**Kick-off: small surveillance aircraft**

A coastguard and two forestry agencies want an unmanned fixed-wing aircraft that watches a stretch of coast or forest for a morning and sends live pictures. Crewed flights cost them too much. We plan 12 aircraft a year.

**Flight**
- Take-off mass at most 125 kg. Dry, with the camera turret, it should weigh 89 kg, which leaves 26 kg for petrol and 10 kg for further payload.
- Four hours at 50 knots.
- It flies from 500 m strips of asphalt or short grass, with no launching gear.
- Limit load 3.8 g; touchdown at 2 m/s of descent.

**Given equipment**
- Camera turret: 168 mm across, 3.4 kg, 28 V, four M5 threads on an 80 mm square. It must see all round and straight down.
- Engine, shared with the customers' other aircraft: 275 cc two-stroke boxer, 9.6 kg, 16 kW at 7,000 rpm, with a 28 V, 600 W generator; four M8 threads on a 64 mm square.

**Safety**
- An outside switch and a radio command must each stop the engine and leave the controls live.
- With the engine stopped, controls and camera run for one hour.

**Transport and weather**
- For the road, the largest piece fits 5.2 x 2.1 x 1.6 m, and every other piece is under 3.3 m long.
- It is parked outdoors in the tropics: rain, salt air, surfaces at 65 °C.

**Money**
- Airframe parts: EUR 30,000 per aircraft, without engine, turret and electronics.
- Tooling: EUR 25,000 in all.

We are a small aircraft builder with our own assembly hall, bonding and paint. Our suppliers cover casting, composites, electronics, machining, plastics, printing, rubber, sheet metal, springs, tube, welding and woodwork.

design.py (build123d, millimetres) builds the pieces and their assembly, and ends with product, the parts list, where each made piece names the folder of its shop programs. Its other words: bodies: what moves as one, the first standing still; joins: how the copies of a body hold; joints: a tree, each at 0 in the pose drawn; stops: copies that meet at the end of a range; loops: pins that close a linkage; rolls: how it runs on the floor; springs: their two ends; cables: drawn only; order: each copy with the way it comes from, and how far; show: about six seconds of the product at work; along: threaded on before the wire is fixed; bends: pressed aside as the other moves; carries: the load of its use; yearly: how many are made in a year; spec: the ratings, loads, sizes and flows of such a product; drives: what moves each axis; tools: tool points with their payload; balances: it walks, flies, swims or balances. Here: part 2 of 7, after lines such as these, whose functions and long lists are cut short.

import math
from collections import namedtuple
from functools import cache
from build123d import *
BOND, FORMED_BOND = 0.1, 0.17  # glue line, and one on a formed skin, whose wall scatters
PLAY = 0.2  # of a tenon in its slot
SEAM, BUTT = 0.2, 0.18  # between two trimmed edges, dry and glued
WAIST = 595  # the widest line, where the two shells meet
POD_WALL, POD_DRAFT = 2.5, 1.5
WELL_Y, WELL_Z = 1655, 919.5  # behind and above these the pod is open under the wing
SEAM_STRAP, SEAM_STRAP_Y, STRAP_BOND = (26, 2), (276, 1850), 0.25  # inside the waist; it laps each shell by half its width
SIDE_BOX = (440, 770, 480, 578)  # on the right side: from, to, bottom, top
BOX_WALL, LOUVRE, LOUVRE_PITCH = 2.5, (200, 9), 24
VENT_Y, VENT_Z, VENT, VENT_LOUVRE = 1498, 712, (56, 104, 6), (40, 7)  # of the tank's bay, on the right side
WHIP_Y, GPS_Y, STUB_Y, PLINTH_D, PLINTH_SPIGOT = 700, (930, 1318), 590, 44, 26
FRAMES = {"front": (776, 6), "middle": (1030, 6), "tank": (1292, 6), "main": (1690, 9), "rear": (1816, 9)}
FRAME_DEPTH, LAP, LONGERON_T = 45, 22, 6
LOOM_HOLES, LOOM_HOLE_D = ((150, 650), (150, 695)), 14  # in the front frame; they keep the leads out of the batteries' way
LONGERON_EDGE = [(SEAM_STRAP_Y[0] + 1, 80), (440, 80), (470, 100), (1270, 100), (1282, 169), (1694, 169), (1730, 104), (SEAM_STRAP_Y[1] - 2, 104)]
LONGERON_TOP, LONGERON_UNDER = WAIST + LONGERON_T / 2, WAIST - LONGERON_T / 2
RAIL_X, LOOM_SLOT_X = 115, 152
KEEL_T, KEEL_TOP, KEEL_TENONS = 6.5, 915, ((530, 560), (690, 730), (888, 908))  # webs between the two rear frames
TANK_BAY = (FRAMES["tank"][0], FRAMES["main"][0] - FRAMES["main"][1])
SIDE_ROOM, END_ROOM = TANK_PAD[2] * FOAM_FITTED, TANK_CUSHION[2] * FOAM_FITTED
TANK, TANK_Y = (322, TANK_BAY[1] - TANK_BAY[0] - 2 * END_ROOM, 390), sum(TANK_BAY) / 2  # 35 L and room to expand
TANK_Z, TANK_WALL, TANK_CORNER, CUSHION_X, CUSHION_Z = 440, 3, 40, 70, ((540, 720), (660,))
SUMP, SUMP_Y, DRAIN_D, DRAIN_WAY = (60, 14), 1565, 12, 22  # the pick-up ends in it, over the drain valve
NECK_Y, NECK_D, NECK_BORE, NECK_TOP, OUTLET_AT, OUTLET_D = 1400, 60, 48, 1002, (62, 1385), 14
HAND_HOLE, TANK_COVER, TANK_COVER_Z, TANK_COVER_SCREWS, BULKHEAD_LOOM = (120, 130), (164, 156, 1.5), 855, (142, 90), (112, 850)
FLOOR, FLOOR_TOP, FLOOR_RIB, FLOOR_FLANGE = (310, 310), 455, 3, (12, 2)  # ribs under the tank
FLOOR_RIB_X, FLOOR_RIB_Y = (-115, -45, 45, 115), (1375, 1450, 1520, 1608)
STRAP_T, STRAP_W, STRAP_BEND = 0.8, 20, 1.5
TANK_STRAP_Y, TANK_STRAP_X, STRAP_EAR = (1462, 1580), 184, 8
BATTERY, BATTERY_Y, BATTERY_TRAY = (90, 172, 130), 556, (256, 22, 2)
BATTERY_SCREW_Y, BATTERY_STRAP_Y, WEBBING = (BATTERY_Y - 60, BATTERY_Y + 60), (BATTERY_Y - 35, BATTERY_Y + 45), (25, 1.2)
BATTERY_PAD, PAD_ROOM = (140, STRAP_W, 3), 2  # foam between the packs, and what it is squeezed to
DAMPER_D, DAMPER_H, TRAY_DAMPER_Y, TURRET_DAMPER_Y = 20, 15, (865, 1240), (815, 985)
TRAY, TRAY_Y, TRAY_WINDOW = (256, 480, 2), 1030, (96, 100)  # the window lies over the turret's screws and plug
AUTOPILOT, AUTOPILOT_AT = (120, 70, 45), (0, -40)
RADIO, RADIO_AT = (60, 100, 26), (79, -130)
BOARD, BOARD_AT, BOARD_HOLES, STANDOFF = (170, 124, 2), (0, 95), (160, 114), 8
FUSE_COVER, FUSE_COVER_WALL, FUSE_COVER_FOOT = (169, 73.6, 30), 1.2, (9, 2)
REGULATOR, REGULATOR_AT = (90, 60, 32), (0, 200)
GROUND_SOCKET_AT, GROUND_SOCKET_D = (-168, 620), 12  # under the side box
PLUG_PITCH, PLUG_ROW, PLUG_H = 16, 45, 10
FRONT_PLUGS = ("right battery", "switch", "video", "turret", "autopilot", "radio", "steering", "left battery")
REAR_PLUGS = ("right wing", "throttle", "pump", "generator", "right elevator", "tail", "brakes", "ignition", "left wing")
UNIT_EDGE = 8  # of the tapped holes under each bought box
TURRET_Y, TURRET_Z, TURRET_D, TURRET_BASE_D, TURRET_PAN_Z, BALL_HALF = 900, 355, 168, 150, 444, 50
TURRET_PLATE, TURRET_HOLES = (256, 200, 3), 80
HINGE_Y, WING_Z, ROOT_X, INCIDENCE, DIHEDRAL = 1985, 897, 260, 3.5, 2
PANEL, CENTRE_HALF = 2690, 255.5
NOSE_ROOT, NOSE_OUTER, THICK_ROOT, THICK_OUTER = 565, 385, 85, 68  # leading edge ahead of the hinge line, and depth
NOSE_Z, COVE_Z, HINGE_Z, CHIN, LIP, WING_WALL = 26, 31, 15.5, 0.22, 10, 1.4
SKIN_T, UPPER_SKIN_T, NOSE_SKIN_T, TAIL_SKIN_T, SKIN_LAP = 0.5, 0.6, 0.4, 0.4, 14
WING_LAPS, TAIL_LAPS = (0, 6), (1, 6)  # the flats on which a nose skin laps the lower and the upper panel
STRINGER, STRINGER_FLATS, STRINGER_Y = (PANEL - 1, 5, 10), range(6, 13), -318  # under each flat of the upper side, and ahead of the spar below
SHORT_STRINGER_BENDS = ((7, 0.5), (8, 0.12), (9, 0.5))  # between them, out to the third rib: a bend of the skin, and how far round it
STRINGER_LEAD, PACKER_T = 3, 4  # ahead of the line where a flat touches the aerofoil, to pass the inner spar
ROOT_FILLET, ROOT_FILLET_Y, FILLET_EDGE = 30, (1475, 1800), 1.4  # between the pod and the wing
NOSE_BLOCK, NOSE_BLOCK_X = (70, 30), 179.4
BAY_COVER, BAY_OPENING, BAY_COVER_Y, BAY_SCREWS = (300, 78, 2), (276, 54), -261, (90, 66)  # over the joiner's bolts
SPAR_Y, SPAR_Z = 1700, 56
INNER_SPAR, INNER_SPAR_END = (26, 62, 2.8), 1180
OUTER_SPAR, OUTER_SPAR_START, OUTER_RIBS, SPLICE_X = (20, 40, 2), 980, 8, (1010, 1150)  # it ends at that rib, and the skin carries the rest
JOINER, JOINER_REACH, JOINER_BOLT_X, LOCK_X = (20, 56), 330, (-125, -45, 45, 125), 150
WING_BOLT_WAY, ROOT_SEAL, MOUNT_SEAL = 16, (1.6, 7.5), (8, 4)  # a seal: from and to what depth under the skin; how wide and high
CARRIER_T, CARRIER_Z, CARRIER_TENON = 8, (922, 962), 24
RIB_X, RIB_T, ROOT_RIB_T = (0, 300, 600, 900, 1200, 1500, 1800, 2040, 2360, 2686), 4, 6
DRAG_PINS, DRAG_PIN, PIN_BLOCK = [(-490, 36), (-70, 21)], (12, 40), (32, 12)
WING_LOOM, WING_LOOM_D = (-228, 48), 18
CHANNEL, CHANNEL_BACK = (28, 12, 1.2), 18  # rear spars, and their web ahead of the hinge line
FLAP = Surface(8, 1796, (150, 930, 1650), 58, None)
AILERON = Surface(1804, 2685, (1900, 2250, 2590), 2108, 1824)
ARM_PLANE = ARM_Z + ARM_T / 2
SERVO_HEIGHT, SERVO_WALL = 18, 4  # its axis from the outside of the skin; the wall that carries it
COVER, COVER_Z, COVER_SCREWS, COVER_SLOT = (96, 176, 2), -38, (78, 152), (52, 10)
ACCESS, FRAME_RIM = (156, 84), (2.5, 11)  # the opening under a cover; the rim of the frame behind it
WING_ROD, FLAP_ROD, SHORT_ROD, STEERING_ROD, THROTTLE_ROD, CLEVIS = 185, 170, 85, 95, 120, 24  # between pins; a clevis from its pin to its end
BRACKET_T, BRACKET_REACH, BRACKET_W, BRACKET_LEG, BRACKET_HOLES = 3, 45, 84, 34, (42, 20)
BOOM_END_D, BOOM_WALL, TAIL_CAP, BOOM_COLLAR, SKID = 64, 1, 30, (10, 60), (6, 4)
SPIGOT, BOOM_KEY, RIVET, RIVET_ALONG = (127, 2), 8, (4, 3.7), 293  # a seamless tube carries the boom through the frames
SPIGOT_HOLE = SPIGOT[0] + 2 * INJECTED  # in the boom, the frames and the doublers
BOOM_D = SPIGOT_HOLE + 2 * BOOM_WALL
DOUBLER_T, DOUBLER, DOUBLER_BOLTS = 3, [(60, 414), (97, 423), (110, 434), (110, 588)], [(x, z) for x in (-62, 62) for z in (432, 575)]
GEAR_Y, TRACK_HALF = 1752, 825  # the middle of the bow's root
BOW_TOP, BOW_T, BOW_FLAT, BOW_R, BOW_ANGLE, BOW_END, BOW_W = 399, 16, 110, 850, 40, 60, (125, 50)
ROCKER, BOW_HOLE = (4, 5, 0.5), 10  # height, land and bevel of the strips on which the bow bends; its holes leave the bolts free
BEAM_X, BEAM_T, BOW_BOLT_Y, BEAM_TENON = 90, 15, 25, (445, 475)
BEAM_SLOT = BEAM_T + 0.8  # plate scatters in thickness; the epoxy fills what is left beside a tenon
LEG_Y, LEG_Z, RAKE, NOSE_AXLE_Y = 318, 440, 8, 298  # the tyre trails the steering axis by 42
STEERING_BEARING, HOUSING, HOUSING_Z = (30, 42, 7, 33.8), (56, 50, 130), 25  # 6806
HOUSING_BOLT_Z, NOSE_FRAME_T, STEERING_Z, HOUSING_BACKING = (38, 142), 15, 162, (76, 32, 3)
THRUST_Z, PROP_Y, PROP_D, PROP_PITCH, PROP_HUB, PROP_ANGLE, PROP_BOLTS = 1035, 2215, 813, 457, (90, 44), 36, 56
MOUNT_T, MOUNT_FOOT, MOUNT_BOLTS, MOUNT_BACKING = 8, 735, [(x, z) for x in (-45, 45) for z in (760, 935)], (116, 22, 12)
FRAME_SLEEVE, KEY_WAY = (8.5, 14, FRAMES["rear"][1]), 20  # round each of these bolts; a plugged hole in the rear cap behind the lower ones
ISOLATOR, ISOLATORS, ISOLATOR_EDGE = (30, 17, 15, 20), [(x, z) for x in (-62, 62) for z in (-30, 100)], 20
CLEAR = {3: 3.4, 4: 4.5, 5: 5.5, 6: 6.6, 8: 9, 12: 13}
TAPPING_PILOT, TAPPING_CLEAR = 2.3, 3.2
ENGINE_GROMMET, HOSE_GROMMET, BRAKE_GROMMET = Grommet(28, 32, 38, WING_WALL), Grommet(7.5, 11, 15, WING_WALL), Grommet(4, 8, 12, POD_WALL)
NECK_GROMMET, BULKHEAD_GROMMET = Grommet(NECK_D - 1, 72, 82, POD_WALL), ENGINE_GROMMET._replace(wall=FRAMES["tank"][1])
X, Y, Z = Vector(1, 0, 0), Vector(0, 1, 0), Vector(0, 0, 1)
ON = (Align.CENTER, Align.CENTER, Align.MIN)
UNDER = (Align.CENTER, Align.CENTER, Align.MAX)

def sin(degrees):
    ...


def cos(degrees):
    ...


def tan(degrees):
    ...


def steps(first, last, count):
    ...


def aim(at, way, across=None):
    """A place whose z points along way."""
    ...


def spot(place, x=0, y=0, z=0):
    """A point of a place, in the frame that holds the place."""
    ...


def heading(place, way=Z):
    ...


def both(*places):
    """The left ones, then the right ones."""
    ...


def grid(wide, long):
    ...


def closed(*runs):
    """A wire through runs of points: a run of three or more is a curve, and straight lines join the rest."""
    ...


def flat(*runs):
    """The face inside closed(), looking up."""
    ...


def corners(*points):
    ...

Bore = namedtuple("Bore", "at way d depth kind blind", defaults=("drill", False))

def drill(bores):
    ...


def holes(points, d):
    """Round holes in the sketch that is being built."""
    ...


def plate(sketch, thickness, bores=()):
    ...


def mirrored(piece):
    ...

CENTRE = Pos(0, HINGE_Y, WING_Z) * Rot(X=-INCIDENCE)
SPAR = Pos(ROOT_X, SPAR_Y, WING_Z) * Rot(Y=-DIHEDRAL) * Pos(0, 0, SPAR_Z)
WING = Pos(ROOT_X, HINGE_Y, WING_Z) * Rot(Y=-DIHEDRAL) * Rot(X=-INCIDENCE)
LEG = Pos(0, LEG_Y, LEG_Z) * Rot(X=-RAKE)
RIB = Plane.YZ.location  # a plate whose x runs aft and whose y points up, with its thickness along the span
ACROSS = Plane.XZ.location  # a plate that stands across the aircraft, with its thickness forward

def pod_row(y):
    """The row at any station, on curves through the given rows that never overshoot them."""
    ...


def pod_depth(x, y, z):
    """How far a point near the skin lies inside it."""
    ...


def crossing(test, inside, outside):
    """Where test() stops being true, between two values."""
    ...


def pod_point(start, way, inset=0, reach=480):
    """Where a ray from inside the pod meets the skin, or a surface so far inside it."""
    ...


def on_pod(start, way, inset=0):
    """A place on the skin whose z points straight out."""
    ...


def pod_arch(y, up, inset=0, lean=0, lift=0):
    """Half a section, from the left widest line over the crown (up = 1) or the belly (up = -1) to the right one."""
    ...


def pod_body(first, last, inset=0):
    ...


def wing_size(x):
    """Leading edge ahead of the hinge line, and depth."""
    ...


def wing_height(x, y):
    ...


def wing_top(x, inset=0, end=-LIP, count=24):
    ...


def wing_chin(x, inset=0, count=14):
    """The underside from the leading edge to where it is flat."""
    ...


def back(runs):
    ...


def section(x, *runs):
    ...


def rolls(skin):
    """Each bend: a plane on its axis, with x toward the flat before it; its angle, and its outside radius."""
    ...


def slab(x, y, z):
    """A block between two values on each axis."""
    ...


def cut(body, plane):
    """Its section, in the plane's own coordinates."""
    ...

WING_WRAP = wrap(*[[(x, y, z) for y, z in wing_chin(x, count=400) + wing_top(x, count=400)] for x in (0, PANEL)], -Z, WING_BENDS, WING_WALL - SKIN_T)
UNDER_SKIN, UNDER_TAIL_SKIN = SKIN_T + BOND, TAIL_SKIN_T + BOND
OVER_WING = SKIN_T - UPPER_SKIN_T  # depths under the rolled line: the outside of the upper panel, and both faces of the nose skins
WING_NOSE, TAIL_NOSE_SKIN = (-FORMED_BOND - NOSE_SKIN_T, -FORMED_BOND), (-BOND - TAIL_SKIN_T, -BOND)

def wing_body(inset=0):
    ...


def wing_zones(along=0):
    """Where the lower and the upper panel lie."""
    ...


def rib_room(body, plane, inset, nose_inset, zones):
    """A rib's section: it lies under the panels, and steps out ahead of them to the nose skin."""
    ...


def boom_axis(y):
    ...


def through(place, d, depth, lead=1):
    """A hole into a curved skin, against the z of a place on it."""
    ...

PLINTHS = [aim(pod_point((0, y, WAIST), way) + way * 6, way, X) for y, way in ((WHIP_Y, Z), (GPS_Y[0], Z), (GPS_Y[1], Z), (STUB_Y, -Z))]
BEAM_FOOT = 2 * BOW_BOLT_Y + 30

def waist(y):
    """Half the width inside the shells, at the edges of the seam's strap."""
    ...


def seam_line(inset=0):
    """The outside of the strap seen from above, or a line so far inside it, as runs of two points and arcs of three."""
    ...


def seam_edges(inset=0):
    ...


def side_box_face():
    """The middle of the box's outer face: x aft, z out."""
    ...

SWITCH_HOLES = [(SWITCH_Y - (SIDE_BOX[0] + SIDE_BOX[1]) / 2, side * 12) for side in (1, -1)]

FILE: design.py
SWITCHES = [side_box_face() * Pos(at) for at in SWITCH_HOLES]
GROUND_SOCKET = aim((*GROUND_SOCKET_AT, SIDE_BOX[2]), -Z, X)


def make_side_box():
    """Louvred cooling inlet of the avionics bay; it also carries the ignition and master switches, and the socket for ground power."""
    front, rear, bottom, top = SIDE_BOX
    face = Plane(side_box_face())
    with BuildPart() as box:
        for inset, mode in ((0, Mode.ADD), (BOX_WALL, Mode.SUBTRACT)):
            with BuildSketch(face.offset(-inset)):
                RectangleRounded(rear - front - 2 * inset, top - bottom - 2 * inset, 12 - inset)
            extrude(amount=-90, mode=mode)
        fillet(box.faces().sort_by(Axis(face.origin, face.z_dir))[-1].edges(), 2)
        with BuildSketch(face):
            with Locations((-35, 0)), GridLocations(0, LOUVRE_PITCH, 1, 3):
                SlotOverall(*LOUVRE)
            with Locations(*SWITCH_HOLES):
                Circle(3.1)
        extrude(amount=-2 * BOX_WALL, mode=Mode.SUBTRACT)
        drill([through(GROUND_SOCKET, GROUND_SOCKET_D + 0.3, 2 * BOX_WALL)])
        add(pod_body(front - 40, rear + 40, -BOND), mode=Mode.SUBTRACT)
    return box.part


def make_tank_vent():
    """Louvres that air the tank's bay."""
    (wide, high, proud), seat = VENT, on_pod((0, VENT_Y, VENT_Z), -X)
    face = Plane(seat.position, x_dir=Y, z_dir=heading(seat)).offset(proud)
    with BuildPart() as vent:
        for inset, mode in ((0, Mode.ADD), (BOX_WALL, Mode.SUBTRACT)):
            with BuildSketch(face.offset(-inset)):
                RectangleRounded(wide - 2 * inset, high - 2 * inset, 10 - inset)
            extrude(amount=-2 * proud, mode=mode)
        fillet(vent.faces().sort_by(Axis(face.origin, face.z_dir))[-1].edges(), 2)
        with BuildSketch(face), GridLocations(0, 17, 1, 5):
            SlotOverall(*VENT_LOUVRE)
        extrude(amount=-2 * BOX_WALL, mode=Mode.SUBTRACT)
        add(pod_body(VENT_Y - 60, VENT_Y + 60, -BOND), mode=Mode.SUBTRACT)
    return vent.part


PLINTH_H = 13


def plinth(index):
    """A level seat for an antenna, with a spigot through the skin for its nut."""
    place = PLINTHS[index]
    with BuildPart() as part:
        with Locations(place):
            Cone(PLINTH_D / 2 + 6, PLINTH_D / 2, 20, align=UNDER)
        add(pod_body(round(place.position.Y) - 60, round(place.position.Y) + 60, -BOND), mode=Mode.SUBTRACT)
        with Locations(place):
            Cylinder(PLINTH_SPIGOT / 2, PLINTH_H, align=UNDER)
            Cylinder(6.2, PLINTH_H, align=UNDER, mode=Mode.SUBTRACT)
    return part.part


def make_whip_plinth():
    return plinth(0)


def make_front_gps_plinth():
    return plinth(1)


def make_rear_gps_plinth():
    return plinth(2)


def make_belly_plinth():
    return plinth(3)


def make_boom_collar():
    """The fillet between the pod and the boom; z points aft from the pod's end."""
    bore, (high, long) = BOOM_D / 2 + 0.5, BOOM_COLLAR
    with BuildPart() as collar:
        with BuildSketch(Plane.XZ):
            with BuildLine():
                Polyline((bore + high, 3), (bore + high, 0), (bore, 0), (bore + 1.2, long), (bore + 3, long))
                ThreePointArc((bore + 3, long), (bore + 5, long / 2), (bore + high, 3))
            make_face()
        revolve(axis=Axis.Z)
    return collar.part


# ======== Keel


def frame_arches(y, thickness, bond=BOND):
    """The upper and lower edge of a frame that fits inside the shells at both of its faces. x across, y up from the runway."""
    arches = [[min(pair, key=lambda p: math.hypot(p.X, p.Z - WAIST)) for pair in zip(*[pod_arch(s, up, POD_WALL + bond) for s in (y, y - thickness)])] for up in (1, -1)]
    return [(p.X, p.Z) for p in arches[0]], [(p.X, p.Z) for p in arches[1][::-1]]


def strap_x(*faces):
    """Where a frame's notch ends, inside the seam's strap."""
    slope = waist(faces[0] + 1) - waist(faces[0])
    return round(min(map(waist, faces)) - SEAM_STRAP[1] * math.hypot(1, slope) - PLAY, 1)


def frame_outline(y, thickness, edge=None):
    """Notched for the longerons and the straps."""
    with BuildSketch() as outline:
        add(flat(*edge or frame_arches(y, thickness)))
        for x, high in ((lap_x(y), LONGERON_T), (strap_x(y, y - thickness), SEAM_STRAP[0])):
            with Locations(*[(side * (x + 30), WAIST) for side in (1, -1)]):
                Rectangle(60, high + PLAY, mode=Mode.SUBTRACT)
    return outline.sketch


def bevelled(blank, thickness, rear, front, tongue=0):
    """A frame whose edge follows the shells from one face to the other; a tongue of that half width is left as it is cut."""
    with BuildPart() as frame:
        extrude(blank, thickness, dir=Z)
        with BuildPart(mode=Mode.INTERSECT):
            loft([flat(*rear), Pos(0, 0, thickness) * flat(*front)], ruled=True)
            if tongue:
                add(slab((-tongue - 1, tongue + 1), (SHOULDER_Z - 10, SHOULDER_Z + 200), (0, thickness)))
    return frame.part


def lap_x(y):
    """Where a frame and a longeron halve into each other."""
    return round(pod_row(y)[0] - LAP)


def open_frame(name, looms=()):
    """A U under the hatch."""
    y, thickness = FRAMES[name]
    half, belly = pod_row(y)[:2]
    with BuildSketch() as sketch:
        add(frame_outline(y, thickness))
        with Locations((0, round(belly) + FRAME_DEPTH)):
            RectangleRounded(2 * (round(half) - FRAME_DEPTH), 500, 70, align=(Align.CENTER, Align.MIN), mode=Mode.SUBTRACT)
        with Locations((0, WAIST + 130)):
            Rectangle(500, 400, align=(Align.CENTER, Align.MIN), mode=Mode.SUBTRACT)
        for x, z in looms:
            holes([(x, z), (-x, z)], LOOM_HOLE_D)
    return plate(sketch.sketch, thickness)


def make_front_frame():
    return open_frame("front", LOOM_HOLES)


def make_middle_frame():
    return open_frame("middle")


def make_tank_frame():
    """A bulkhead between petrol and electrics; the tank's outlet is reached through its hand hole."""
    with BuildSketch() as sketch:
        add(frame_outline(*FRAMES["tank"]))
        holes([(side * BULKHEAD_LOOM[0], BULKHEAD_LOOM[1]) for side in (1, -1)], BULKHEAD_GROMMET.hole)
        holes([(x, TANK_COVER_Z + z) for x, z in grid(*TANK_COVER_SCREWS)], CLEAR[4])
        with Locations((0, TANK_COVER_Z)):
            RectangleRounded(*HAND_HOLE, 40, mode=Mode.SUBTRACT)
    return plate(sketch.sketch, FRAMES["tank"][1])


def make_tank_cover():
    with BuildSketch() as sketch:
        RectangleRounded(*TANK_COVER[:2], 30)
        holes(grid(*TANK_COVER_SCREWS), CLEAR[4])
    return plate(sketch.sketch, TANK_COVER[2])


SHOULDER_Z = WELL_Z - 2
SEAT_LENGTH = FRAMES["main"][1] + DOUBLER_T  # of the spigot, in a frame and its doubler
SPIGOT_SEATS = {"main": FRAMES["main"][0] - SEAT_LENGTH / 2, "rear": FRAMES["rear"][0] + DOUBLER_T - SEAT_LENGTH / 2}


def well_edges(name, grow=0):
    """The edge of one of the two rear frames, at its rear face and at its wider front face."""
    y, thickness = FRAMES[name]
    front = [[(p.X, p.Z) for p in pod_arch(y - thickness, up, POD_WALL + FORMED_BOND - grow)[::up]] for up in (1, -1)]
    return frame_arches(y, thickness, FORMED_BOND), front


def well_frame(name, tongue, top):
    """A frame that takes the boom, the gear beams and the keel webs, with a tongue that rises into the wing."""
    y, thickness = FRAMES[name]
    with BuildSketch() as sketch:
        add(frame_outline(y, thickness, well_edges(name, 1)[1]))
        with Locations((0, SHOULDER_Z)):
            Rectangle(500, 200, align=(Align.CENTER, Align.MIN), mode=Mode.SUBTRACT)
        with Locations((0, top)):
            RectangleRounded(2 * tongue, 120, 8, align=(Align.CENTER, Align.MAX))
        holes([(0, boom_axis(SPIGOT_SEATS[name]))], SPIGOT_HOLE)
        holes(DOUBLER_BOLTS, CLEAR[6])
        for wide, (low, high) in [(BEAM_SLOT, BEAM_TENON), *[(KEEL_T + PLAY, tenon) for tenon in KEEL_TENONS]]:
            with Locations(*[(side * BEAM_X, (low + high) / 2) for side in (1, -1)]):
                Rectangle(wide, high - low + PLAY, mode=Mode.SUBTRACT)
    return sketch.sketch


JOINER_Z = WING_Z + SPAR_Z
MAIN_TONGUE, REAR_TONGUE = 148, 70


def make_main_frame():
    with BuildSketch() as sketch:
        add(well_frame("main", MAIN_TONGUE, JOINER_Z + JOINER[1] / 2))
        with Locations((0, 815)):
            RectangleRounded(230, 130, 45, mode=Mode.SUBTRACT)
        holes([(x, JOINER_Z) for x in JOINER_BOLT_X], CLEAR[8])
    return bevelled(sketch.sketch, FRAMES["main"][1], *well_edges("main"), MAIN_TONGUE)


def make_rear_frame():
    with BuildSketch() as sketch:
        add(well_frame("rear", REAR_TONGUE, CARRIER_Z[1]))
        holes(MOUNT_BOLTS, FRAME_SLEEVE[1] + 2 * BOND)
        holes([(0, 848)], 70)
    return bevelled(sketch.sketch, FRAMES["rear"][1], *well_edges("rear"), REAR_TONGUE)


DOUBLER_Y = (FRAMES["main"][0] - FRAMES["main"][1], FRAMES["rear"][0] + DOUBLER_T)  # their rear faces


def doubler(name, keyed):
    """Bonded and bolted to a frame; it takes the boom's spigot and the tenons of the gear beams."""
    axis, (low, high) = boom_axis(SPIGOT_SEATS[name]), BEAM_TENON
    with BuildSketch() as sketch:
        add(corners(*DOUBLER, *[(-x, z) for x, z in DOUBLER[::-1]]))
        fillet(sketch.vertices().group_by(Axis.Y)[-1], 40)
        holes([(0, axis)], SPIGOT_HOLE)
        holes(DOUBLER_BOLTS, CLEAR[6])
        with Locations(*[(side * BEAM_X, (low + high) / 2) for side in (1, -1)]):
            Rectangle(BEAM_SLOT, high - low + PLAY, mode=Mode.SUBTRACT)
        if keyed:
            with Locations((0, axis + SPIGOT[0] / 2)):
                Rectangle(BOOM_KEY - PLAY, 8)
    return plate(sketch.sketch, DOUBLER_T)


def make_front_doubler():
    """Its key sets the boom's roll and depth."""
    return doubler("main", True)


def make_rear_doubler():
    return doubler("rear", False)


NOSE_FRAME = LEG * Pos(0, HOUSING[1] / 2 + NOSE_FRAME_T, 0) * ACROSS
HOUSING_BOLTS = [(side * BRACKET_HOLES[0] / 2, z) for z in HOUSING_BOLT_Z for side in (1, -1)]


def nose_frame_y(z, face):
    """Station of the raked frame's front (0) or rear (1) face at a height."""
    return LEG_Y + (z - LEG_Z) * tan(RAKE) + (HOUSING[1] / 2 + face * NOSE_FRAME_T) / cos(RAKE)


NOSE_FRAME_BORES = [Bore(Vector(x, y, NOSE_FRAME_T), -Z, CLEAR[6], NOSE_FRAME_T) for x, y in HOUSING_BOLTS]


def nose_frame_edge(face, grow=0):
    """At its front (0) or its wider rear (1) face."""
    plane = Plane(NOSE_FRAME)
    return [[tuple(plane.to_local_coords(p))[:2] for p in pod_arch(nose_frame_y(WAIST, face), up, POD_WALL + 1.5 * BOND - grow, RAKE)[::up]] for up in (1, -1)]


def make_nose_frame():
    """Raked with the leg that it carries; the corners of its notches are relieved for the router."""
    y, plane = nose_frame_y(WAIST, 0), Plane(NOSE_FRAME)
    span = lambda half: [plane.to_local_coords(Vector(0, nose_frame_y(z, face), z)).Y for z, face in ((WAIST - half, 0), (WAIST + half, 1))]
    (low, high), (foot, head) = span(LONGERON_T / 2), span(SEAM_STRAP[0] / 2)
    with BuildSketch() as sketch:
        add(flat(*nose_frame_edge(1, 1)))
        with Locations(*[(side * (lap_x(y) + 30), (low + high) / 2) for side in (1, -1)]):
            Rectangle(60, high - low + PLAY, mode=Mode.SUBTRACT)
        holes([(side * (lap_x(y) + 2.3), z) for side in (1, -1) for z in (low + 2.2, high - 2.2)], 7)
        with Locations(*[(side * (strap_x(nose_frame_y(WAIST - SEAM_STRAP[0] / 2, 0)) + 30), (foot + head) / 2) for side in (1, -1)]):
            RectangleRounded(60, head - foot + 7, 3.2, mode=Mode.SUBTRACT)
        with Locations((0, STEERING_Z + 52)):
            RectangleRounded(170, 100, 14, mode=Mode.SUBTRACT)
        holes(HOUSING_BOLTS, CLEAR[6])
    return bevelled(sketch.sketch, NOSE_FRAME_T, nose_frame_edge(1), nose_frame_edge(0))


RAIL_HOLES = [*[(RAIL_X, y) for y in (*BATTERY_SCREW_Y, *TRAY_DAMPER_Y, *TURRET_DAMPER_Y)], *[(TANK_STRAP_X, y) for y in TANK_STRAP_Y]]


def make_longeron():
    """Halved into every frame; its outer edge is bonded to the seam's strap."""
    edge = seam_line(SEAM_STRAP[1] + BOND)
    laps = [(y - t, y, lap_x(y)) for y, t in FRAMES.values()] + [(nose_frame_y(LONGERON_UNDER, 0), nose_frame_y(LONGERON_TOP, 1), lap_x(nose_frame_y(WAIST, 0)))]
    with BuildSketch() as sketch:
        with BuildLine():
            add(seam_edges(SEAM_STRAP[1] + BOND))
            Polyline(edge[-1][-1], *[(x, y) for y, x in LONGERON_EDGE[::-1]], edge[0][0])
        make_face()
        for front, rear, x in laps:
            with Locations((x + PLAY, (front + rear) / 2)):
                Rectangle(200, rear - front + PLAY, align=(Align.MAX, Align.CENTER), mode=Mode.SUBTRACT)
        holes(RAIL_HOLES, CLEAR[4])
        for y in (900, 1150):
            with Locations((LOOM_SLOT_X, y)):
                SlotOverall(150, 30, rotation=90, mode=Mode.SUBTRACT)
    return plate(sketch.sketch, LONGERON_T)


def floor_ribs(wide):
    with BuildSketch() as ribs:
        with Locations(*[(x, TANK_Y) for x in FLOOR_RIB_X]):
            Rectangle(wide, FLOOR[1])
        with Locations(*[(0, y) for y in FLOOR_RIB_Y]):
            Rectangle(FLOOR[0], wide)
    return ribs.sketch


def make_tank_floor():
    """Flanged ribs, bonded to the belly panel: they cradle the tank, and keep the panel from buckling."""
    (wide, flange), (front, rear), inset = FLOOR_FLANGE, TANK_BAY, POD_WALL + FORMED_BOND
    with BuildPart() as between:
        add(pod_body(front - 4, rear + 4, inset + flange))
        add(Pos(0, TANK_Y, TANK_Z) * tank_block(-flange), mode=Mode.SUBTRACT)
        extrude(floor_ribs(FLOOR_RIB), WAIST, dir=Z, mode=Mode.SUBTRACT)
    with BuildPart() as floor:
        extrude(floor_ribs(wide), FLOOR_TOP, dir=Z)
        add(pod_body(front, rear, inset), mode=Mode.INTERSECT)
        add(Pos(0, TANK_Y, TANK_Z) * tank_block(), mode=Mode.SUBTRACT)
        add(between.part, mode=Mode.SUBTRACT)
    return floor.part


REAR_BAY, BEAM_SHOULDER = (FRAMES["main"][0], FRAMES["rear"][0] - FRAMES["rear"][1]), 12
BEAM_UNDER = BOW_TOP + ROCKER[0]
BEAM_BORES = [Bore(Vector(GEAR_Y + side * BOW_BOLT_Y, BEAM_UNDER, BEAM_T / 2), Y, 8, 18, "tap", True) for side in (1, -1)]


def make_gear_beam():
    """Spans the two rear frames; its foot passes through the belly to the bow. x aft, y up."""
    (front, rear), (low, high) = REAR_BAY, BEAM_TENON
    with BuildSketch() as sketch:
        with Locations(((front + rear) / 2, (low + high) / 2)):
            Rectangle(rear - front, high - low + 2 * BEAM_SHOULDER)
            Rectangle(rear - front + 2 * (FRAMES["main"][1] + DOUBLER_T), high - low)
            SlotOverall(70, 24, mode=Mode.SUBTRACT)
        with Locations((GEAR_Y, BEAM_UNDER)):
            Rectangle(BEAM_FOOT, low - BEAM_UNDER, align=(Align.CENTER, Align.MIN))
    return plate(sketch.sketch, BEAM_T, BEAM_BORES)


def make_keel_web():
    """Stands on a gear beam and ties the two rear frames, against the pitch of wing, tail and engine. x aft, y up."""
    (front, rear), foot = REAR_BAY, BEAM_TENON[1] + BEAM_SHOULDER + PLAY
    middle = (front + rear) / 2
    with BuildSketch() as sketch:
        with Locations((middle, (foot + KEEL_TOP) / 2)):
            Rectangle(rear - front, KEEL_TOP - foot)
        for low, high in KEEL_TENONS:
            with Locations((middle, (low + high) / 2)):
                Rectangle(rear - front + 2 * FRAMES["main"][1], high - low)
        holes([(middle, z) for z in (625, 810)], 60)
    return plate(sketch.sketch, KEEL_T)


# ======== Fuel, supply and avionics

TANK_NECK_AT = (0, NECK_Y - TANK_Y)
TANK_SUMP_AT = (0, SUMP_Y - TANK_Y)
TANK_BORES = [Bore(Vector(*TANK_NECK_AT, NECK_TOP - TANK_Z), -Z, NECK_BORE, 20), Bore(Vector(OUTLET_AT[0], OUTLET_AT[1] - TANK_Y, TANK[2]), -Z, OUTLET_D, 10)]
TANK_BORES += [Bore(Vector(*TANK_SUMP_AT, -SUMP[1]), Z, DRAIN_D, 6)]


def tank_block(inset=0):
    with BuildPart() as block:
        with Locations((0, 0, inset)):
            Box(*[size - 2 * inset for size in TANK], align=ON)
        fillet(block.edges(), TANK_CORNER - inset)
    return block.part


def tank_body(inset=0):
    """With its neck and its sump."""
    with BuildPart() as body:
        add(tank_block(inset))
        for at, d, high, way in ((TANK_NECK_AT, NECK_D, NECK_TOP - TANK_Z - TANK[2] / 2, 1), (TANK_SUMP_AT, SUMP[0], TANK[2] / 2 + SUMP[1], -1)):
            with Locations(aim((*at, TANK[2] / 2), Z * way)):
                Cylinder(d / 2 - inset, high - inset, align=ON)
            outward = Axis((0, 0, 0), Z * way)
            fillet(body.edges(Select.LAST).filter_by(GeomType.CIRCLE).sort_by(outward)[0], 6 + inset)
            fillet(body.edges().sort_by(outward)[-1], 6 - inset)
    return body.part


def make_fuel_tank():
    with BuildPart() as tank:
        add(tank_body())
        add(tank_body(TANK_WALL), mode=Mode.SUBTRACT)
        drill(TANK_BORES)
    return tank.part


def strap(half, high, corner, hole_x):
    """A band over a box, with a foot on each side: half and high are the box's, corner is the radius over its edges."""
    t, r, end = STRAP_T, STRAP_BEND, hole_x + STRAP_EAR
    with BuildPart() as band:
        with BuildSketch(Plane.XZ) as side:
            Rectangle(2 * end, t, align=(Align.CENTER, Align.MIN))
            Rectangle(2 * (half + t), high + t, align=(Align.CENTER, Align.MIN))
            Rectangle(2 * half, high, align=(Align.CENTER, Align.MIN), mode=Mode.SUBTRACT)
            for x, z, radius in ((half + t, t, r), (half, 0, r + t), (half, high, corner), (half + t, high + t, corner + t)):
                fillet([v for v in side.vertices() if abs(abs(v.X) - x) + abs(v.Y - z) < 0.01], radius)
        extrude(amount=STRAP_W / 2, both=True)
        drill([Bore((side * hole_x, 0, 0), Z, CLEAR[4], t) for side in (1, -1)])
    return band.part


TANK_STRAP = (TANK[0] / 2 + SIDE_ROOM, TANK_Z + TANK[2] + END_ROOM - LONGERON_TOP, TANK_CORNER + SIDE_ROOM, TANK_STRAP_X)


def make_tank_strap():
    return strap(*TANK_STRAP)


BATTERY_STOP, PACKS_HALF = (BATTERY[1] + PLAY) / 2, BATTERY[0] + PAD_ROOM / 2


def battery_tray_openings():
    with BuildSketch() as openings:
        with Locations(*[(side * RAIL_X, y - BATTERY_Y) for y in BATTERY_SCREW_Y for side in (1, -1)]):
            Circle(CLEAR[4] / 2)
        with Locations(*[(side * (PACKS_HALF + 1), y - BATTERY_Y) for y in BATTERY_STRAP_Y for side in (1, -1)]):
            SlotOverall(WEBBING[0] + 7, 5, rotation=90)
        with GridLocations(BATTERY[0], 0, 2, 1):
            SlotOverall(BATTERY[1] - 60, 50, rotation=90)
    return openings.sketch


def make_battery_tray():
    """Its ends are folded up, to stop the batteries."""
    wide, high, t = BATTERY_TRAY
    with BuildPart() as tray:
        with BuildSketch(Plane.YZ):
            RectangleRounded(2 * (BATTERY_STOP + t), 2 * high, 2 * t, align=(Align.CENTER, Align.MIN))
            with Locations((0, t)):
                RectangleRounded(2 * BATTERY_STOP, 2 * high, t, align=(Align.CENTER, Align.MIN), mode=Mode.SUBTRACT)
            Rectangle(2 * wide, 2 * high, mode=Mode.INTERSECT)
        extrude(amount=wide / 2, both=True)
        extrude(battery_tray_openings(), t, dir=Z, mode=Mode.SUBTRACT)
    return tray.part


def unit_holes(size):
    return grid(size[0] - 2 * UNIT_EDGE, size[1] - 2 * UNIT_EDGE)


TRAY_UNITS = [(AUTOPILOT, AUTOPILOT_AT), (RADIO, RADIO_AT), (RADIO, (-RADIO_AT[0], RADIO_AT[1])), (REGULATOR, REGULATOR_AT)]
TRAY_UNIT_HOLES = [(x + u, y + v) for size, (x, y) in TRAY_UNITS for u, v in unit_holes(size)]
TRAY_STANDOFFS = [(BOARD_AT[0] + x, BOARD_AT[1] + y) for x, y in grid(*BOARD_HOLES)]
TRAY_BORES = [Bore(Vector(x, y, TRAY[2]), -Z, 4.2, TRAY[2], "ream") for x, y in TRAY_STANDOFFS]


def make_avionics_tray():
    with BuildSketch() as sketch:
        RectangleRounded(*TRAY[:2], 12)
        holes([(side * RAIL_X, y - TRAY_Y) for y in TRAY_DAMPER_Y for side in (1, -1)] + TRAY_UNIT_HOLES, CLEAR[4])
        with Locations((0, TURRET_Y - TRAY_Y)):
            RectangleRounded(*TRAY_WINDOW, 6, mode=Mode.SUBTRACT)
        with Locations(BOARD_AT):
            RectangleRounded(BOARD_HOLES[0] - 30, BOARD_HOLES[1] - 30, 15, mode=Mode.SUBTRACT)
    return plate(sketch.sketch, TRAY[2], TRAY_BORES)


PLUGS = {name: ((k - (len(row) - 1) / 2) * PLUG_PITCH, y) for y, row in ((-PLUG_ROW, FRONT_PLUGS), (PLUG_ROW, REAR_PLUGS)) for k, name in enumerate(row)}


def make_power_board():
    with BuildSketch() as sketch:
        RectangleRounded(*BOARD[:2], 3)
        holes(grid(*BOARD_HOLES), 3.2)
    return plate(sketch.sketch, BOARD[2])


def make_fuse_cover():
    """A roof over the fuses and the relay, between the two rows of plugs; its feet lie under the board's screws."""
    (long, wide, high), wall, (foot, thick) = FUSE_COVER, FUSE_COVER_WALL, FUSE_COVER_FOOT
    with BuildPart() as cover:
        Box(long, wide, high, align=ON)
        fillet(cover.edges().filter_by(Axis.Z), 3)
        with BuildSketch(), GridLocations(BOARD_HOLES[0], 0, 2, 1):
            SlotOverall(BOARD_HOLES[1] + foot, foot, rotation=90)
        extrude(amount=thick)
        with BuildSketch():
            RectangleRounded(long - 2 * wall, wide - 2 * wall, 3 - wall)
        extrude(amount=high - wall, mode=Mode.SUBTRACT)
        drill([Bore((x, y, 0), Z, CLEAR[3], thick) for x, y in grid(*BOARD_HOLES)])
    return cover.part


def make_turret_plate():
    with BuildSketch() as sketch:
        RectangleRounded(*TURRET_PLATE[:2], 12)
        holes([(side * RAIL_X, y - TURRET_Y) for y in TURRET_DAMPER_Y for side in (1, -1)], CLEAR[4])
        holes(grid(TURRET_HOLES, TURRET_HOLES), CLEAR[5])
        Circle(30, mode=Mode.SUBTRACT)
        with GridLocations(190, 0, 2, 1):
            SlotOverall(120, 34, rotation=90, mode=Mode.SUBTRACT)
    return plate(sketch.sketch, TURRET_PLATE[2])


# ======== Wing


def lower_skin_section(x, at=None):
    return section(x if at is None else at, wing_chin(x), [(-LIP, 0)], [(-LIP, WING_WALL)], wing_chin(x, WING_WALL)[::-1])


def servo_seat(x, ahead, skin=0, slope=0):
    """Where a servo lies over the outside of a skin, so far ahead of the hinge line, with its arm at x and its output toward the root."""
    lift = Pos(x, -ahead, skin) * Rot(X=math.degrees(math.atan(slope))) * Pos(ARM_PLANE, 0, SERVO_HEIGHT)
    return lift * aim((0, 0, 0), -X, -Y)


COVER_PLACE = aim((0, -SERVO_HEIGHT, COVER_Z), -Y, X)  # the middle of a servo's cover, on the skin; z points out


def cut_access(servos):
    """The opening through which each servo comes out, and the holes for its cover's screws, in the skin that is being built."""
    for servo in servos:
        with BuildSketch(mode=Mode.PRIVATE) as openings:
            SlotOverall(*ACCESS, rotation=90)
            with Locations(*grid(*COVER_SCREWS)):
                Circle(TAPPING_CLEAR / 2)
        extrude(servo * COVER_PLACE * openings.sketch, 3, both=True, mode=Mode.SUBTRACT)


WING_SERVOS = [servo_seat(surface.horn, WING_ROD, WING_WALL - SKIN_T) for surface in (FLAP, AILERON)]
SPAR_IN_WING = WING.inverse() * SPAR


def wing_bolt_seat():
    """On the upper skin, over the wing bolt; z points straight out."""
    bends = [(plane, radius - OVER_WING) for plane, _, radius in rolls(WING_WRAP)]
    over = lambda z: spot(SPAR_IN_WING, LOCK_X, 0, z)
    turn = lambda plane: math.degrees(math.atan2(*tuple(plane.to_local_coords(over(45)))[1::-1]))
    plane, radius = min(bends[WING_LAPS[1] :], key=lambda bend: abs(turn(bend[0]) - 2))
    at = over(crossing(lambda z: math.hypot(*tuple(plane.to_local_coords(over(z)))[:2]) < radius, 30, 70))
    return aim(at, at - plane.from_local_coords((0, 0, plane.to_local_coords(at).Z)))


WING_BOLT_SEAT = wing_bolt_seat()


@cache
def make_left_wing_skin():
    """The upper panel of the wing's torsion box. It is laid on first, and its glue lines are seen from below before the box is shut."""
    with BuildPart() as skin:
        add(wing_body(OVER_WING))
        add(wing_body(SKIN_T), mode=Mode.SUBTRACT)
        add(slab((0, PANEL), (-700, -LIP), (-20, 120)), mode=Mode.INTERSECT)
        add(wing_zones()[1], mode=Mode.INTERSECT)
        drill([through(WING_BOLT_SEAT, WING_BOLT_WAY, 4, 2)])
    return skin.part


def make_right_wing_skin():
    return mirrored(make_left_wing_skin())


LOWER_SKIN = Pos(0, 0, WING_WALL - SKIN_T)


def make_wing_lower_skin():
    """The flat lower panel; turned over, it fits the other wing"""
    with BuildPart() as skin:
        add(slab((0, PANEL), (-700, -LIP), (0, SKIN_T)))
        add(LOWER_SKIN.inverse() * wing_zones()[0], mode=Mode.INTERSECT)
        cut_access([LOWER_SKIN.inverse() * servo for servo in WING_SERVOS])
    return skin.part


@cache
def make_left_nose_skin():
    """The leading edge: it goes on from the front, laps both panels and shuts the box"""
    with BuildPart() as skin:
        add(wing_body(WING_NOSE[0]))
        add(wing_body(WING_NOSE[1]), mode=Mode.SUBTRACT)
        add(slab((0, PANEL), (-700, -LIP), (-20, 120)), mode=Mode.INTERSECT)
        add(wing_zones(SKIN_LAP), mode=Mode.SUBTRACT)
    return skin.part


def make_right_nose_skin():
    return mirrored(make_left_nose_skin())


def stringer_place(line):
    """Under a line of the skin, with its ends in the root rib and the tip rib."""
    return line.location * Pos((PANEL / line.x_dir.X - STRINGER[0]) * ROOT_RIB_T / (ROOT_RIB_T + RIB_T), 0, -UNDER_SKIN)


BAY_SIDE = (COVER[0] + STRINGER[1]) / 2 + BOND  # the servos' frames lie between two stringers
STRINGER_LINES = [*[Plane((0, y, WING_WALL - SKIN_T), x_dir=X, z_dir=-Z) for y in (-WING_ROD - BAY_SIDE, BAY_SIDE - WING_ROD, STRINGER_Y)], *[Plane(WING_WRAP.flats[k].location * Pos(0, -STRINGER_LEAD)) for k in STRINGER_FLATS]]


def ruling(number, share):
    """A straight line on a bend of the wing's skin, from the root."""
    plane, angle, radius = rolls(WING_WRAP)[number]
    out, way = plane.from_local_coords((cos(angle * share), sin(angle * share), 0)) - plane.origin, plane.z_dir * math.copysign(1, plane.z_dir.X)
    at = plane.origin + out * radius
    return Plane(at - way * (at.X / way.X), x_dir=way, z_dir=out)


SHORT_LINES, SHORT_STRINGER = [ruling(*bend) for bend in SHORT_STRINGER_BENDS], (RIB_X[2] + RIB_T - 1, *STRINGER[1:])


def make_stringer(size=STRINGER):
    """Let into the ribs; it keeps the skin from buckling between them"""
    with BuildPart() as strip:
        Box(*size, align=(Align.MIN, Align.CENTER, Align.MAX))
    return strip.part


def make_short_stringer():
    return make_stringer(SHORT_STRINGER)


PACKER_FACE = SPAR_IN_WING * Pos(0, INNER_SPAR[0] / 2, 0) * ACROSS


def make_spar_packer():
    """Stands on the inner spar and bonds it to the upper skin"""
    with BuildSketch() as sketch:
        add(cut(wing_body(UNDER_SKIN), Plane(PACKER_FACE)))
        with Locations((ROOT_RIB_T + BOND, INNER_SPAR[1] / 2 + BOND)):
            Rectangle(INNER_SPAR_END - ROOT_RIB_T - BOND, 50, align=(Align.MIN, Align.MIN), mode=Mode.INTERSECT)
    return plate(sketch.sketch, PACKER_T)


def clear_of_pod(x, y, z, gap=1.2):
    return pod_depth(*spot(CENTRE, x, y, z)) < -gap

@cache
def spine_notch():
    """Where the pod's crown rises through the leading edge of the centre section, seen from above."""
    top = lambda y: wing_height(0, y + 0.1) - WING_WALL
    end = crossing(lambda x: clear_of_pod(x, WING_WALL - NOSE_ROOT, NOSE_Z - 1), CENTRE_HALF, 0)
    edge = [(x, crossing(lambda y: clear_of_pod(x, y, top(y)), -380, -NOSE_ROOT)) for x in steps(0, 0.9 * end, 8)] + [(end + 2, -NOSE_ROOT + 0.5), (end + 22, -NOSE_ROOT - 26)]
    edge = [(-x, y) for x, y in edge[:0:-1]] + edge
    notch = flat(edge, [(end + 22, -NOSE_ROOT - 45)], [(-end - 22, -NOSE_ROOT - 45)])
    return notch.fillet_2d(5, notch.vertices())


@cache
def pod_cutout():
    """Where the pod passes through the underside of the centre section."""
    chin, pivot = wing_chin(0), -200
    side = [(crossing(lambda x: clear_of_pod(x, y, z), CENTRE_HALF, 0), y) for y, z in (chin[6], chin[9], chin[12], (-380, 0), (-310, 0), (-250, 0))]
    rays = [Plane(CENTRE).to_local_coords(pod_point(spot(CENTRE, y=pivot), heading(CENTRE, (cos(a), sin(a), 0)), -2)) for a in steps(0, 90, 6)]
    half = [(side[0][0] - 1, -NOSE_ROOT - 5), *side, *[(p.X, p.Y) for p in rays]]
    return Face(Wire([Edge.make_spline([Vector(p) for p in half + [(-x, y) for x, y in half[-2::-1]]]), Edge.make_line((-half[0][0], half[0][1]), half[0])]))


MOUNT_Y, MOUNT_HALF = FRAMES["rear"][0], ISOLATORS[-1][0] + ISOLATOR_EDGE - 2
ENGINE_LOOM, HOSE_WAY = (120, -200), (84, -209)


def mount_slot(grow=0):
    y = Plane(CENTRE).to_local_coords(Vector(0, MOUNT_Y + MOUNT_T / 2, 978)).Y
    with BuildSketch() as slot:
        with Locations((0, y)):
            RectangleRounded(2 * MOUNT_HALF + 6 + grow, MOUNT_T + 4 + grow, 4.5 + grow / 2)
    return slot.sketch


def on_centre(x, y, lift=0):
    """A place over the top of the centre section, with z straight out."""
    return aim((x, y, wing_height(0, y)), (0, wing_height(0, y - 0.5) - wing_height(0, y + 0.5), 1), X) * Pos(0, 0, lift)


GROMMETS, HOSE_PLACE = both(on_centre(*ENGINE_LOOM)), on_centre(*HOSE_WAY)
BAY_SCREW_PLACES = [on_centre(k * BAY_SCREWS[0], BAY_COVER_Y + side * BAY_SCREWS[1] / 2) for k in (-1.5, -0.5, 0.5, 1.5) for side in (1, -1)]
CENTRE_SKIN_BORES = [*[through(place, ENGINE_GROMMET.hole, 4) for place in GROMMETS], through(HOSE_PLACE, HOSE_GROMMET.hole, 4), *[through(place, TAPPING_CLEAR, 4) for place in BAY_SCREW_PLACES]]


def bay_outline(size):
    with BuildSketch() as outline, Locations((0, BAY_COVER_Y)):
        RectangleRounded(*size[:2], 8)
    return outline.sketch


def bay_panel(outer, inner):
    """A panel that follows the top of the centre section, between two depths under it."""
    with BuildPart() as panel:
        extrude(Face(section(-CENTRE_HALF, wing_top(0, outer)[8:], wing_top(0, inner)[:7:-1])), 2 * CENTRE_HALF, dir=X)
        extrude(bay_outline(BAY_COVER), 120, dir=Z, mode=Mode.INTERSECT)
    return panel.part


def make_bay_cover():
    """Off, it shows the bolts of the joiner and of the engine's mount"""
    with BuildPart() as cover:
        add(bay_panel(-BAY_COVER[2], 0))
        drill([through(place, TAPPING_CLEAR, 2, 4) for place in BAY_SCREW_PLACES])
    return cover.part


def make_bay_frame():
    """Bonded under the skin; it takes the cover's screws"""
    with BuildPart() as frame:
        add(bay_panel(WING_WALL + BOND, WING_WALL + 3))
        with Locations(*[place * Pos(0, 0, -WING_WALL - 2) for place in BAY_SCREW_PLACES]):
            Cylinder(4, 5, align=UNDER)
        extrude(bay_outline(BAY_OPENING), 120, dir=Z, mode=Mode.SUBTRACT)
        drill([through(place, TAPPING_PILOT, 10) for place in BAY_SCREW_PLACES])
    return frame.part


def centre_lip(inset=0):
    """The rear edge, turned down to the level of the leading edge."""
    return [(3 - LIP - inset, NOSE_Z + 4.5 - inset / 2)], [(3.4 - LIP - inset, NOSE_Z)]


def make_centre_upper_skin():
    outer, inner = [[wing_top(0, inset, end), *centre_lip(inset)] for inset, end in ((0, 1 - LIP), (WING_WALL, -LIP))]
    with BuildPart() as skin:
        extrude(Face(section(-CENTRE_HALF, *outer, *back(inner))), 2 * CENTRE_HALF, dir=X)
        split(bisect_by=Plane.XY.offset(NOSE_Z + BUTT))
        for cutout in (spine_notch(), mount_slot(), bay_outline(BAY_OPENING)):
            extrude(cutout, 120, dir=Z, mode=Mode.SUBTRACT)
        drill(CENTRE_SKIN_BORES)
    return skin.part


def make_centre_lower_skin():
    with BuildPart() as skin:
        extrude(Face(lower_skin_section(0, -CENTRE_HALF)), 2 * CENTRE_HALF, dir=X)
        extrude(Pos(0, 0, -5) * pod_cutout(), 60, dir=Z, mode=Mode.SUBTRACT)
    return skin.part


def make_mount_seal():
    """A bead of sealant round the engine's mount, where it rises through the skin"""
    wide, high = MOUNT_SEAL
    with BuildPart() as bead:
        extrude(Face(section(-CENTRE_HALF, wing_top(0, -high)[8:], wing_top(0)[:7:-1])), 2 * CENTRE_HALF, dir=X)
        extrude(mount_slot(2 * wide), 120, dir=Z, mode=Mode.INTERSECT)
        add(CENTRE.inverse() * slab((-MOUNT_HALF, MOUNT_HALF), (MOUNT_Y, MOUNT_Y + MOUNT_T), (WING_Z, THRUST_Z)), mode=Mode.SUBTRACT)
    return bead.part


@cache
def make_left_root_seal():
    """Sealant, formed on the centre rib against the waxed root of the wing"""
    line = lambda inset: flat(wing_top(0, inset, -RIB_END), [(-RIB_END, inset)], wing_chin(0, inset)[::-1])
    outer, inner = ROOT_SEAL
    with BuildPart() as seal:
        with BuildSketch(Plane.YZ.offset(CENTRE_HALF)):
            add(line(outer))
            offset(amount=outer - inner, mode=Mode.SUBTRACT)
        extrude(amount=2 * (ROOT_X - CENTRE_HALF))
        split(bisect_by=Plane(CENTRE.inverse() * WING * RIB), keep=Keep.BOTTOM)
    return seal.part


def make_right_root_seal():
    return mirrored(make_left_root_seal())


def make_nose_block():
    """Behind the seam of the centre section's leading edge, bonded to both skins"""
    inset, (long, deep) = WING_WALL + BOND, NOSE_BLOCK
    with BuildSketch() as sketch:
        add(flat(wing_top(0, inset), [(-LIP, inset)], wing_chin(0, inset)[::-1]))
        with Locations((deep - NOSE_ROOT, 0)):
            Rectangle(2 * NOSE_ROOT, 200, align=(Align.MIN, Align.CENTER), mode=Mode.SUBTRACT)
        with Locations((deep - NOSE_ROOT, NOSE_Z + 3)):
            Ellipse(deep - 7, 16, mode=Mode.SUBTRACT)
    return plate(sketch.sketch, long)


def hollow(first, corner, last):
    """A fillet's line from one face to another, across their corner."""
    return [first, (first + last) / 4 + corner / 2, last]


def root_fillet_section(y, leg):
    """Across the corner between the pod's left side and the wing's underside; it reaches into both."""
    aft = Plane(CENTRE).to_local_coords(Vector(0, y, WELL_Z)).Y
    roof = spot(CENTRE, 0, aft, min(wing_chin(0, count=200), key=lambda point: abs(point[0] - aft))[1]).Z
    corner, foot = [pod_point((0, y, roof - down), X, -FILLET_EDGE) for down in (FILLET_EDGE, FILLET_EDGE + leg)]
    toe = corner + X * leg
    return closed(hollow(toe, corner, foot), [foot - X * 8], [corner + Vector(-14, 0, 6)], [toe + Z * 6])


@cache
def make_left_root_fillet():
    """Fairs the wing into the pod, and bonds the centre section's underside to it."""
    front, rear = ROOT_FILLET_Y
    with BuildPart() as fillet_part:
        add(Solid.make_loft([root_fillet_section(front + (rear - front) * t, 6 + (ROOT_FILLET - 6) * sin(180 * t)) for t in steps(0, 1, 16)]))
        add(pod_body(front - 15, rear + 15, -BOND), mode=Mode.SUBTRACT)
        extrude(CENTRE * Face(section(0, wing_chin(0, -FORMED_BOND), [(-LIP, -FORMED_BOND)], [(-LIP, NOSE_Z)])), CENTRE_HALF, dir=X, mode=Mode.SUBTRACT)
    return fillet_part.part


def make_right_root_fillet():
    return mirrored(make_left_root_fillet())


def rib_tail(middle):
    """The corners of a rib's tongue in the rear spar, from the top down."""
    high, deep, wall = CHANNEL
    half, mouth, floor = high / 2 - wall - PLAY / 2, -CHANNEL_BACK - deep - PLAY, -CHANNEL_BACK - wall - PLAY
    return [(mouth, middle + half), (floor, middle + half), (floor, middle - half), (mouth, middle - half)]


RIB_END = CHANNEL_BACK + CHANNEL[1] + PLAY
OUTER_SPAR_DROP = (INNER_SPAR[1] - OUTER_SPAR[1]) / 2 - INNER_SPAR[2] - BOND


CARRIER_AT = Vector(0, REAR_BAY[1] - CARRIER_T / 2, sum(CARRIER_Z) / 2)


def rib_outline(room, middle):
    """A section of the room inside a skin, ended by a tongue for the rear spar."""
    with BuildSketch() as outline:
        add(room)
        with Locations((-RIB_END, 0)):
            Rectangle(200, 200, align=(Align.MIN, Align.CENTER), mode=Mode.SUBTRACT)
        add(corners(*rib_tail(middle)))
    return outline.sketch


def rib_openings(x, spar, drop=0):
    """For the spar and the loom, and to lighten it, in the rib that is being sketched."""
    (nose, thick), middle = wing_size(x), spot(SPAR_IN_WING, z=-drop)
    with Locations((middle.Y, middle.Z)):
        Rectangle(spar[0] + 2 * BOND, spar[1] + 2 * BOND, rotation=INCIDENCE, mode=Mode.SUBTRACT)
    holes([(WING_LOOM[0], WING_LOOM[1] - x / 200)], WING_LOOM_D)
    if nose > 470:
        with Locations((-nose / 2 - 115, thick * 0.42)):
            SlotOverall((nose - 330) * 0.45, thick * 0.45, mode=Mode.SUBTRACT)


def wing_rib(x, thickness, spar, drop=0, bores=()):
    """x aft of the hinge line, y up; spar is the width and height of what passes through it"""
    with BuildSketch() as sketch:
        add(rib_outline(rib_room(wing_body, Plane.YZ.offset(x + thickness), UNDER_SKIN, WING_NOSE[1] + BOND, wing_zones), HINGE_Z))
        rib_openings(x, spar, drop)
        with Locations((-155, 29)):
            SlotOverall(80, 18, mode=Mode.SUBTRACT)
        for line in STRINGER_LINES + SHORT_LINES * (x < SHORT_STRINGER[0]):
            at, out = line.origin + line.x_dir * ((x + thickness / 2) / line.x_dir.X), line.z_dir
            with Locations(Location((at.Y, at.Z), math.degrees(math.atan2(-out.Y, out.Z)))):
                Rectangle(STRINGER[1] + 2 * BOND + thickness * abs(line.x_dir.Y), 2 * (UNDER_SKIN + STRINGER[2] + BOND), mode=Mode.SUBTRACT)
        if 0 < x < INNER_SPAR_END:
            with Locations(Location(tuple(PACKER_FACE.position)[1:], INCIDENCE) * Pos(BOND, 0)):
                Rectangle(PACKER_T + 2 * BOND, 80, align=(Align.MAX, Align.MIN), mode=Mode.SUBTRACT)
    return plate(sketch.sketch, thickness, bores)


DRAG_PIN_BORES = [Bore(Vector(y, z, ROOT_RIB_T), -Z, DRAG_PIN[0] + 0.1, ROOT_RIB_T) for y, z in DRAG_PINS]
# The pins come down with the dihedral before they reach the centre rib
PIN_SOCKETS = [Bore(bore.at - Y * (ROOT_X - CENTRE_HALF + ROOT_RIB_T / 2) * tan(DIHEDRAL), -Z, bore.d + 0.3, bore.depth) for bore in DRAG_PIN_BORES]


def make_wing_rib(number):
    """Ribs 1 to 10, from the root out."""
    x = RIB_X[number - 1]
    if x > INNER_SPAR_END:
        return wing_rib(x, RIB_T, OUTER_SPAR, OUTER_SPAR_DROP)
    return wing_rib(x, RIB_T if x else ROOT_RIB_T, INNER_SPAR, bores=() if x else DRAG_PIN_BORES)


def make_centre_rib():
    inset = WING_WALL + BOND
    with BuildSketch() as sketch:
        add(rib_outline(flat(wing_top(0, inset), [(-LIP, inset)], wing_chin(0, inset)[::-1]), HINGE_Z))
        rib_openings(0, (JOINER[0], JOINER[1] + 0.8))
        with Locations(tuple(Plane(CENTRE).to_local_coords(CARRIER_AT))[1:]):
            Rectangle(CARRIER_T + PLAY, CARRIER_TENON + 0.5, rotation=INCIDENCE, mode=Mode.SUBTRACT)
    return plate(sketch.sketch, ROOT_RIB_T, PIN_SOCKETS)


CARRIER_BORES = [Bore(Vector(x, z, CARRIER_T), -Z, CLEAR[8], CARRIER_T) for x, z in MOUNT_BOLTS if z > CARRIER_Z[0]]
PIN_BLOCK_BORES = [Bore(Vector(0, 0, PIN_BLOCK[1]), -Z, DRAG_PIN[0] + 0.1, PIN_BLOCK[1])]


def make_pin_block():
    """Behind the root rib, to hold a drag pin square"""
    with BuildSketch() as sketch:
        Circle(PIN_BLOCK[0] / 2)
    return plate(sketch.sketch, PIN_BLOCK[1], PIN_BLOCK_BORES)


def make_rear_carrier():
    """Bolted to the rear frame; with the joiner it carries the centre ribs, and so takes the wing's twist"""
    with BuildSketch() as sketch, Locations((0, CARRIER_AT.Z)):
        Rectangle(2 * (CENTRE_HALF - ROOT_RIB_T - BOND), CARRIER_Z[1] - CARRIER_Z[0])
        Rectangle(2 * CENTRE_HALF, CARRIER_TENON)
        with GridLocations(390, 0, 2, 1):
            SlotOverall(80, 16, mode=Mode.SUBTRACT)
    return plate(sketch.sketch, CARRIER_T, CARRIER_BORES)


def box_spar(size, start, end, bores=()):
    """A drawn box section along x"""
    wide, high, wall = size
    with BuildPart() as spar:
        with BuildSketch(Plane.YZ.offset(start)):
            Rectangle(wide, high)
            Rectangle(wide - 2 * wall, high - 2 * wall, mode=Mode.SUBTRACT)
        extrude(amount=end - start)
        drill(bores)
    return spar.part


def splice_bores(wide, z):
    return [Bore(Vector(x, wide / 2, z), -Y, 6.1, wide) for x in SPLICE_X]


INNER_SPAR_BORES = [*splice_bores(INNER_SPAR[0], -OUTER_SPAR_DROP), Bore(Vector(LOCK_X, 0, INNER_SPAR[1] / 2), -Z, CLEAR[8], 2 * INNER_SPAR[2])]
OUTER_SPAR_BORES, OUTER_SPAR_END = splice_bores(OUTER_SPAR[0], 0), RIB_X[OUTER_RIBS - 1] + RIB_T


def make_inner_spar():
    return box_spar(INNER_SPAR, 0, INNER_SPAR_END, INNER_SPAR_BORES)


def make_outer_spar():
    return box_spar(OUTER_SPAR, OUTER_SPAR_START, OUTER_SPAR_END, OUTER_SPAR_BORES)


JOINER_PLACE = Pos(0, SPAR_Y + JOINER[0] / 2, JOINER_Z) * ACROSS


def in_joiner(along, up, side=1):
    """A point of the wing's spar, in the joiner's own outline."""
    at = spot(SPAR, along, 0, up)
    return side * at.X, at.Z - JOINER_Z
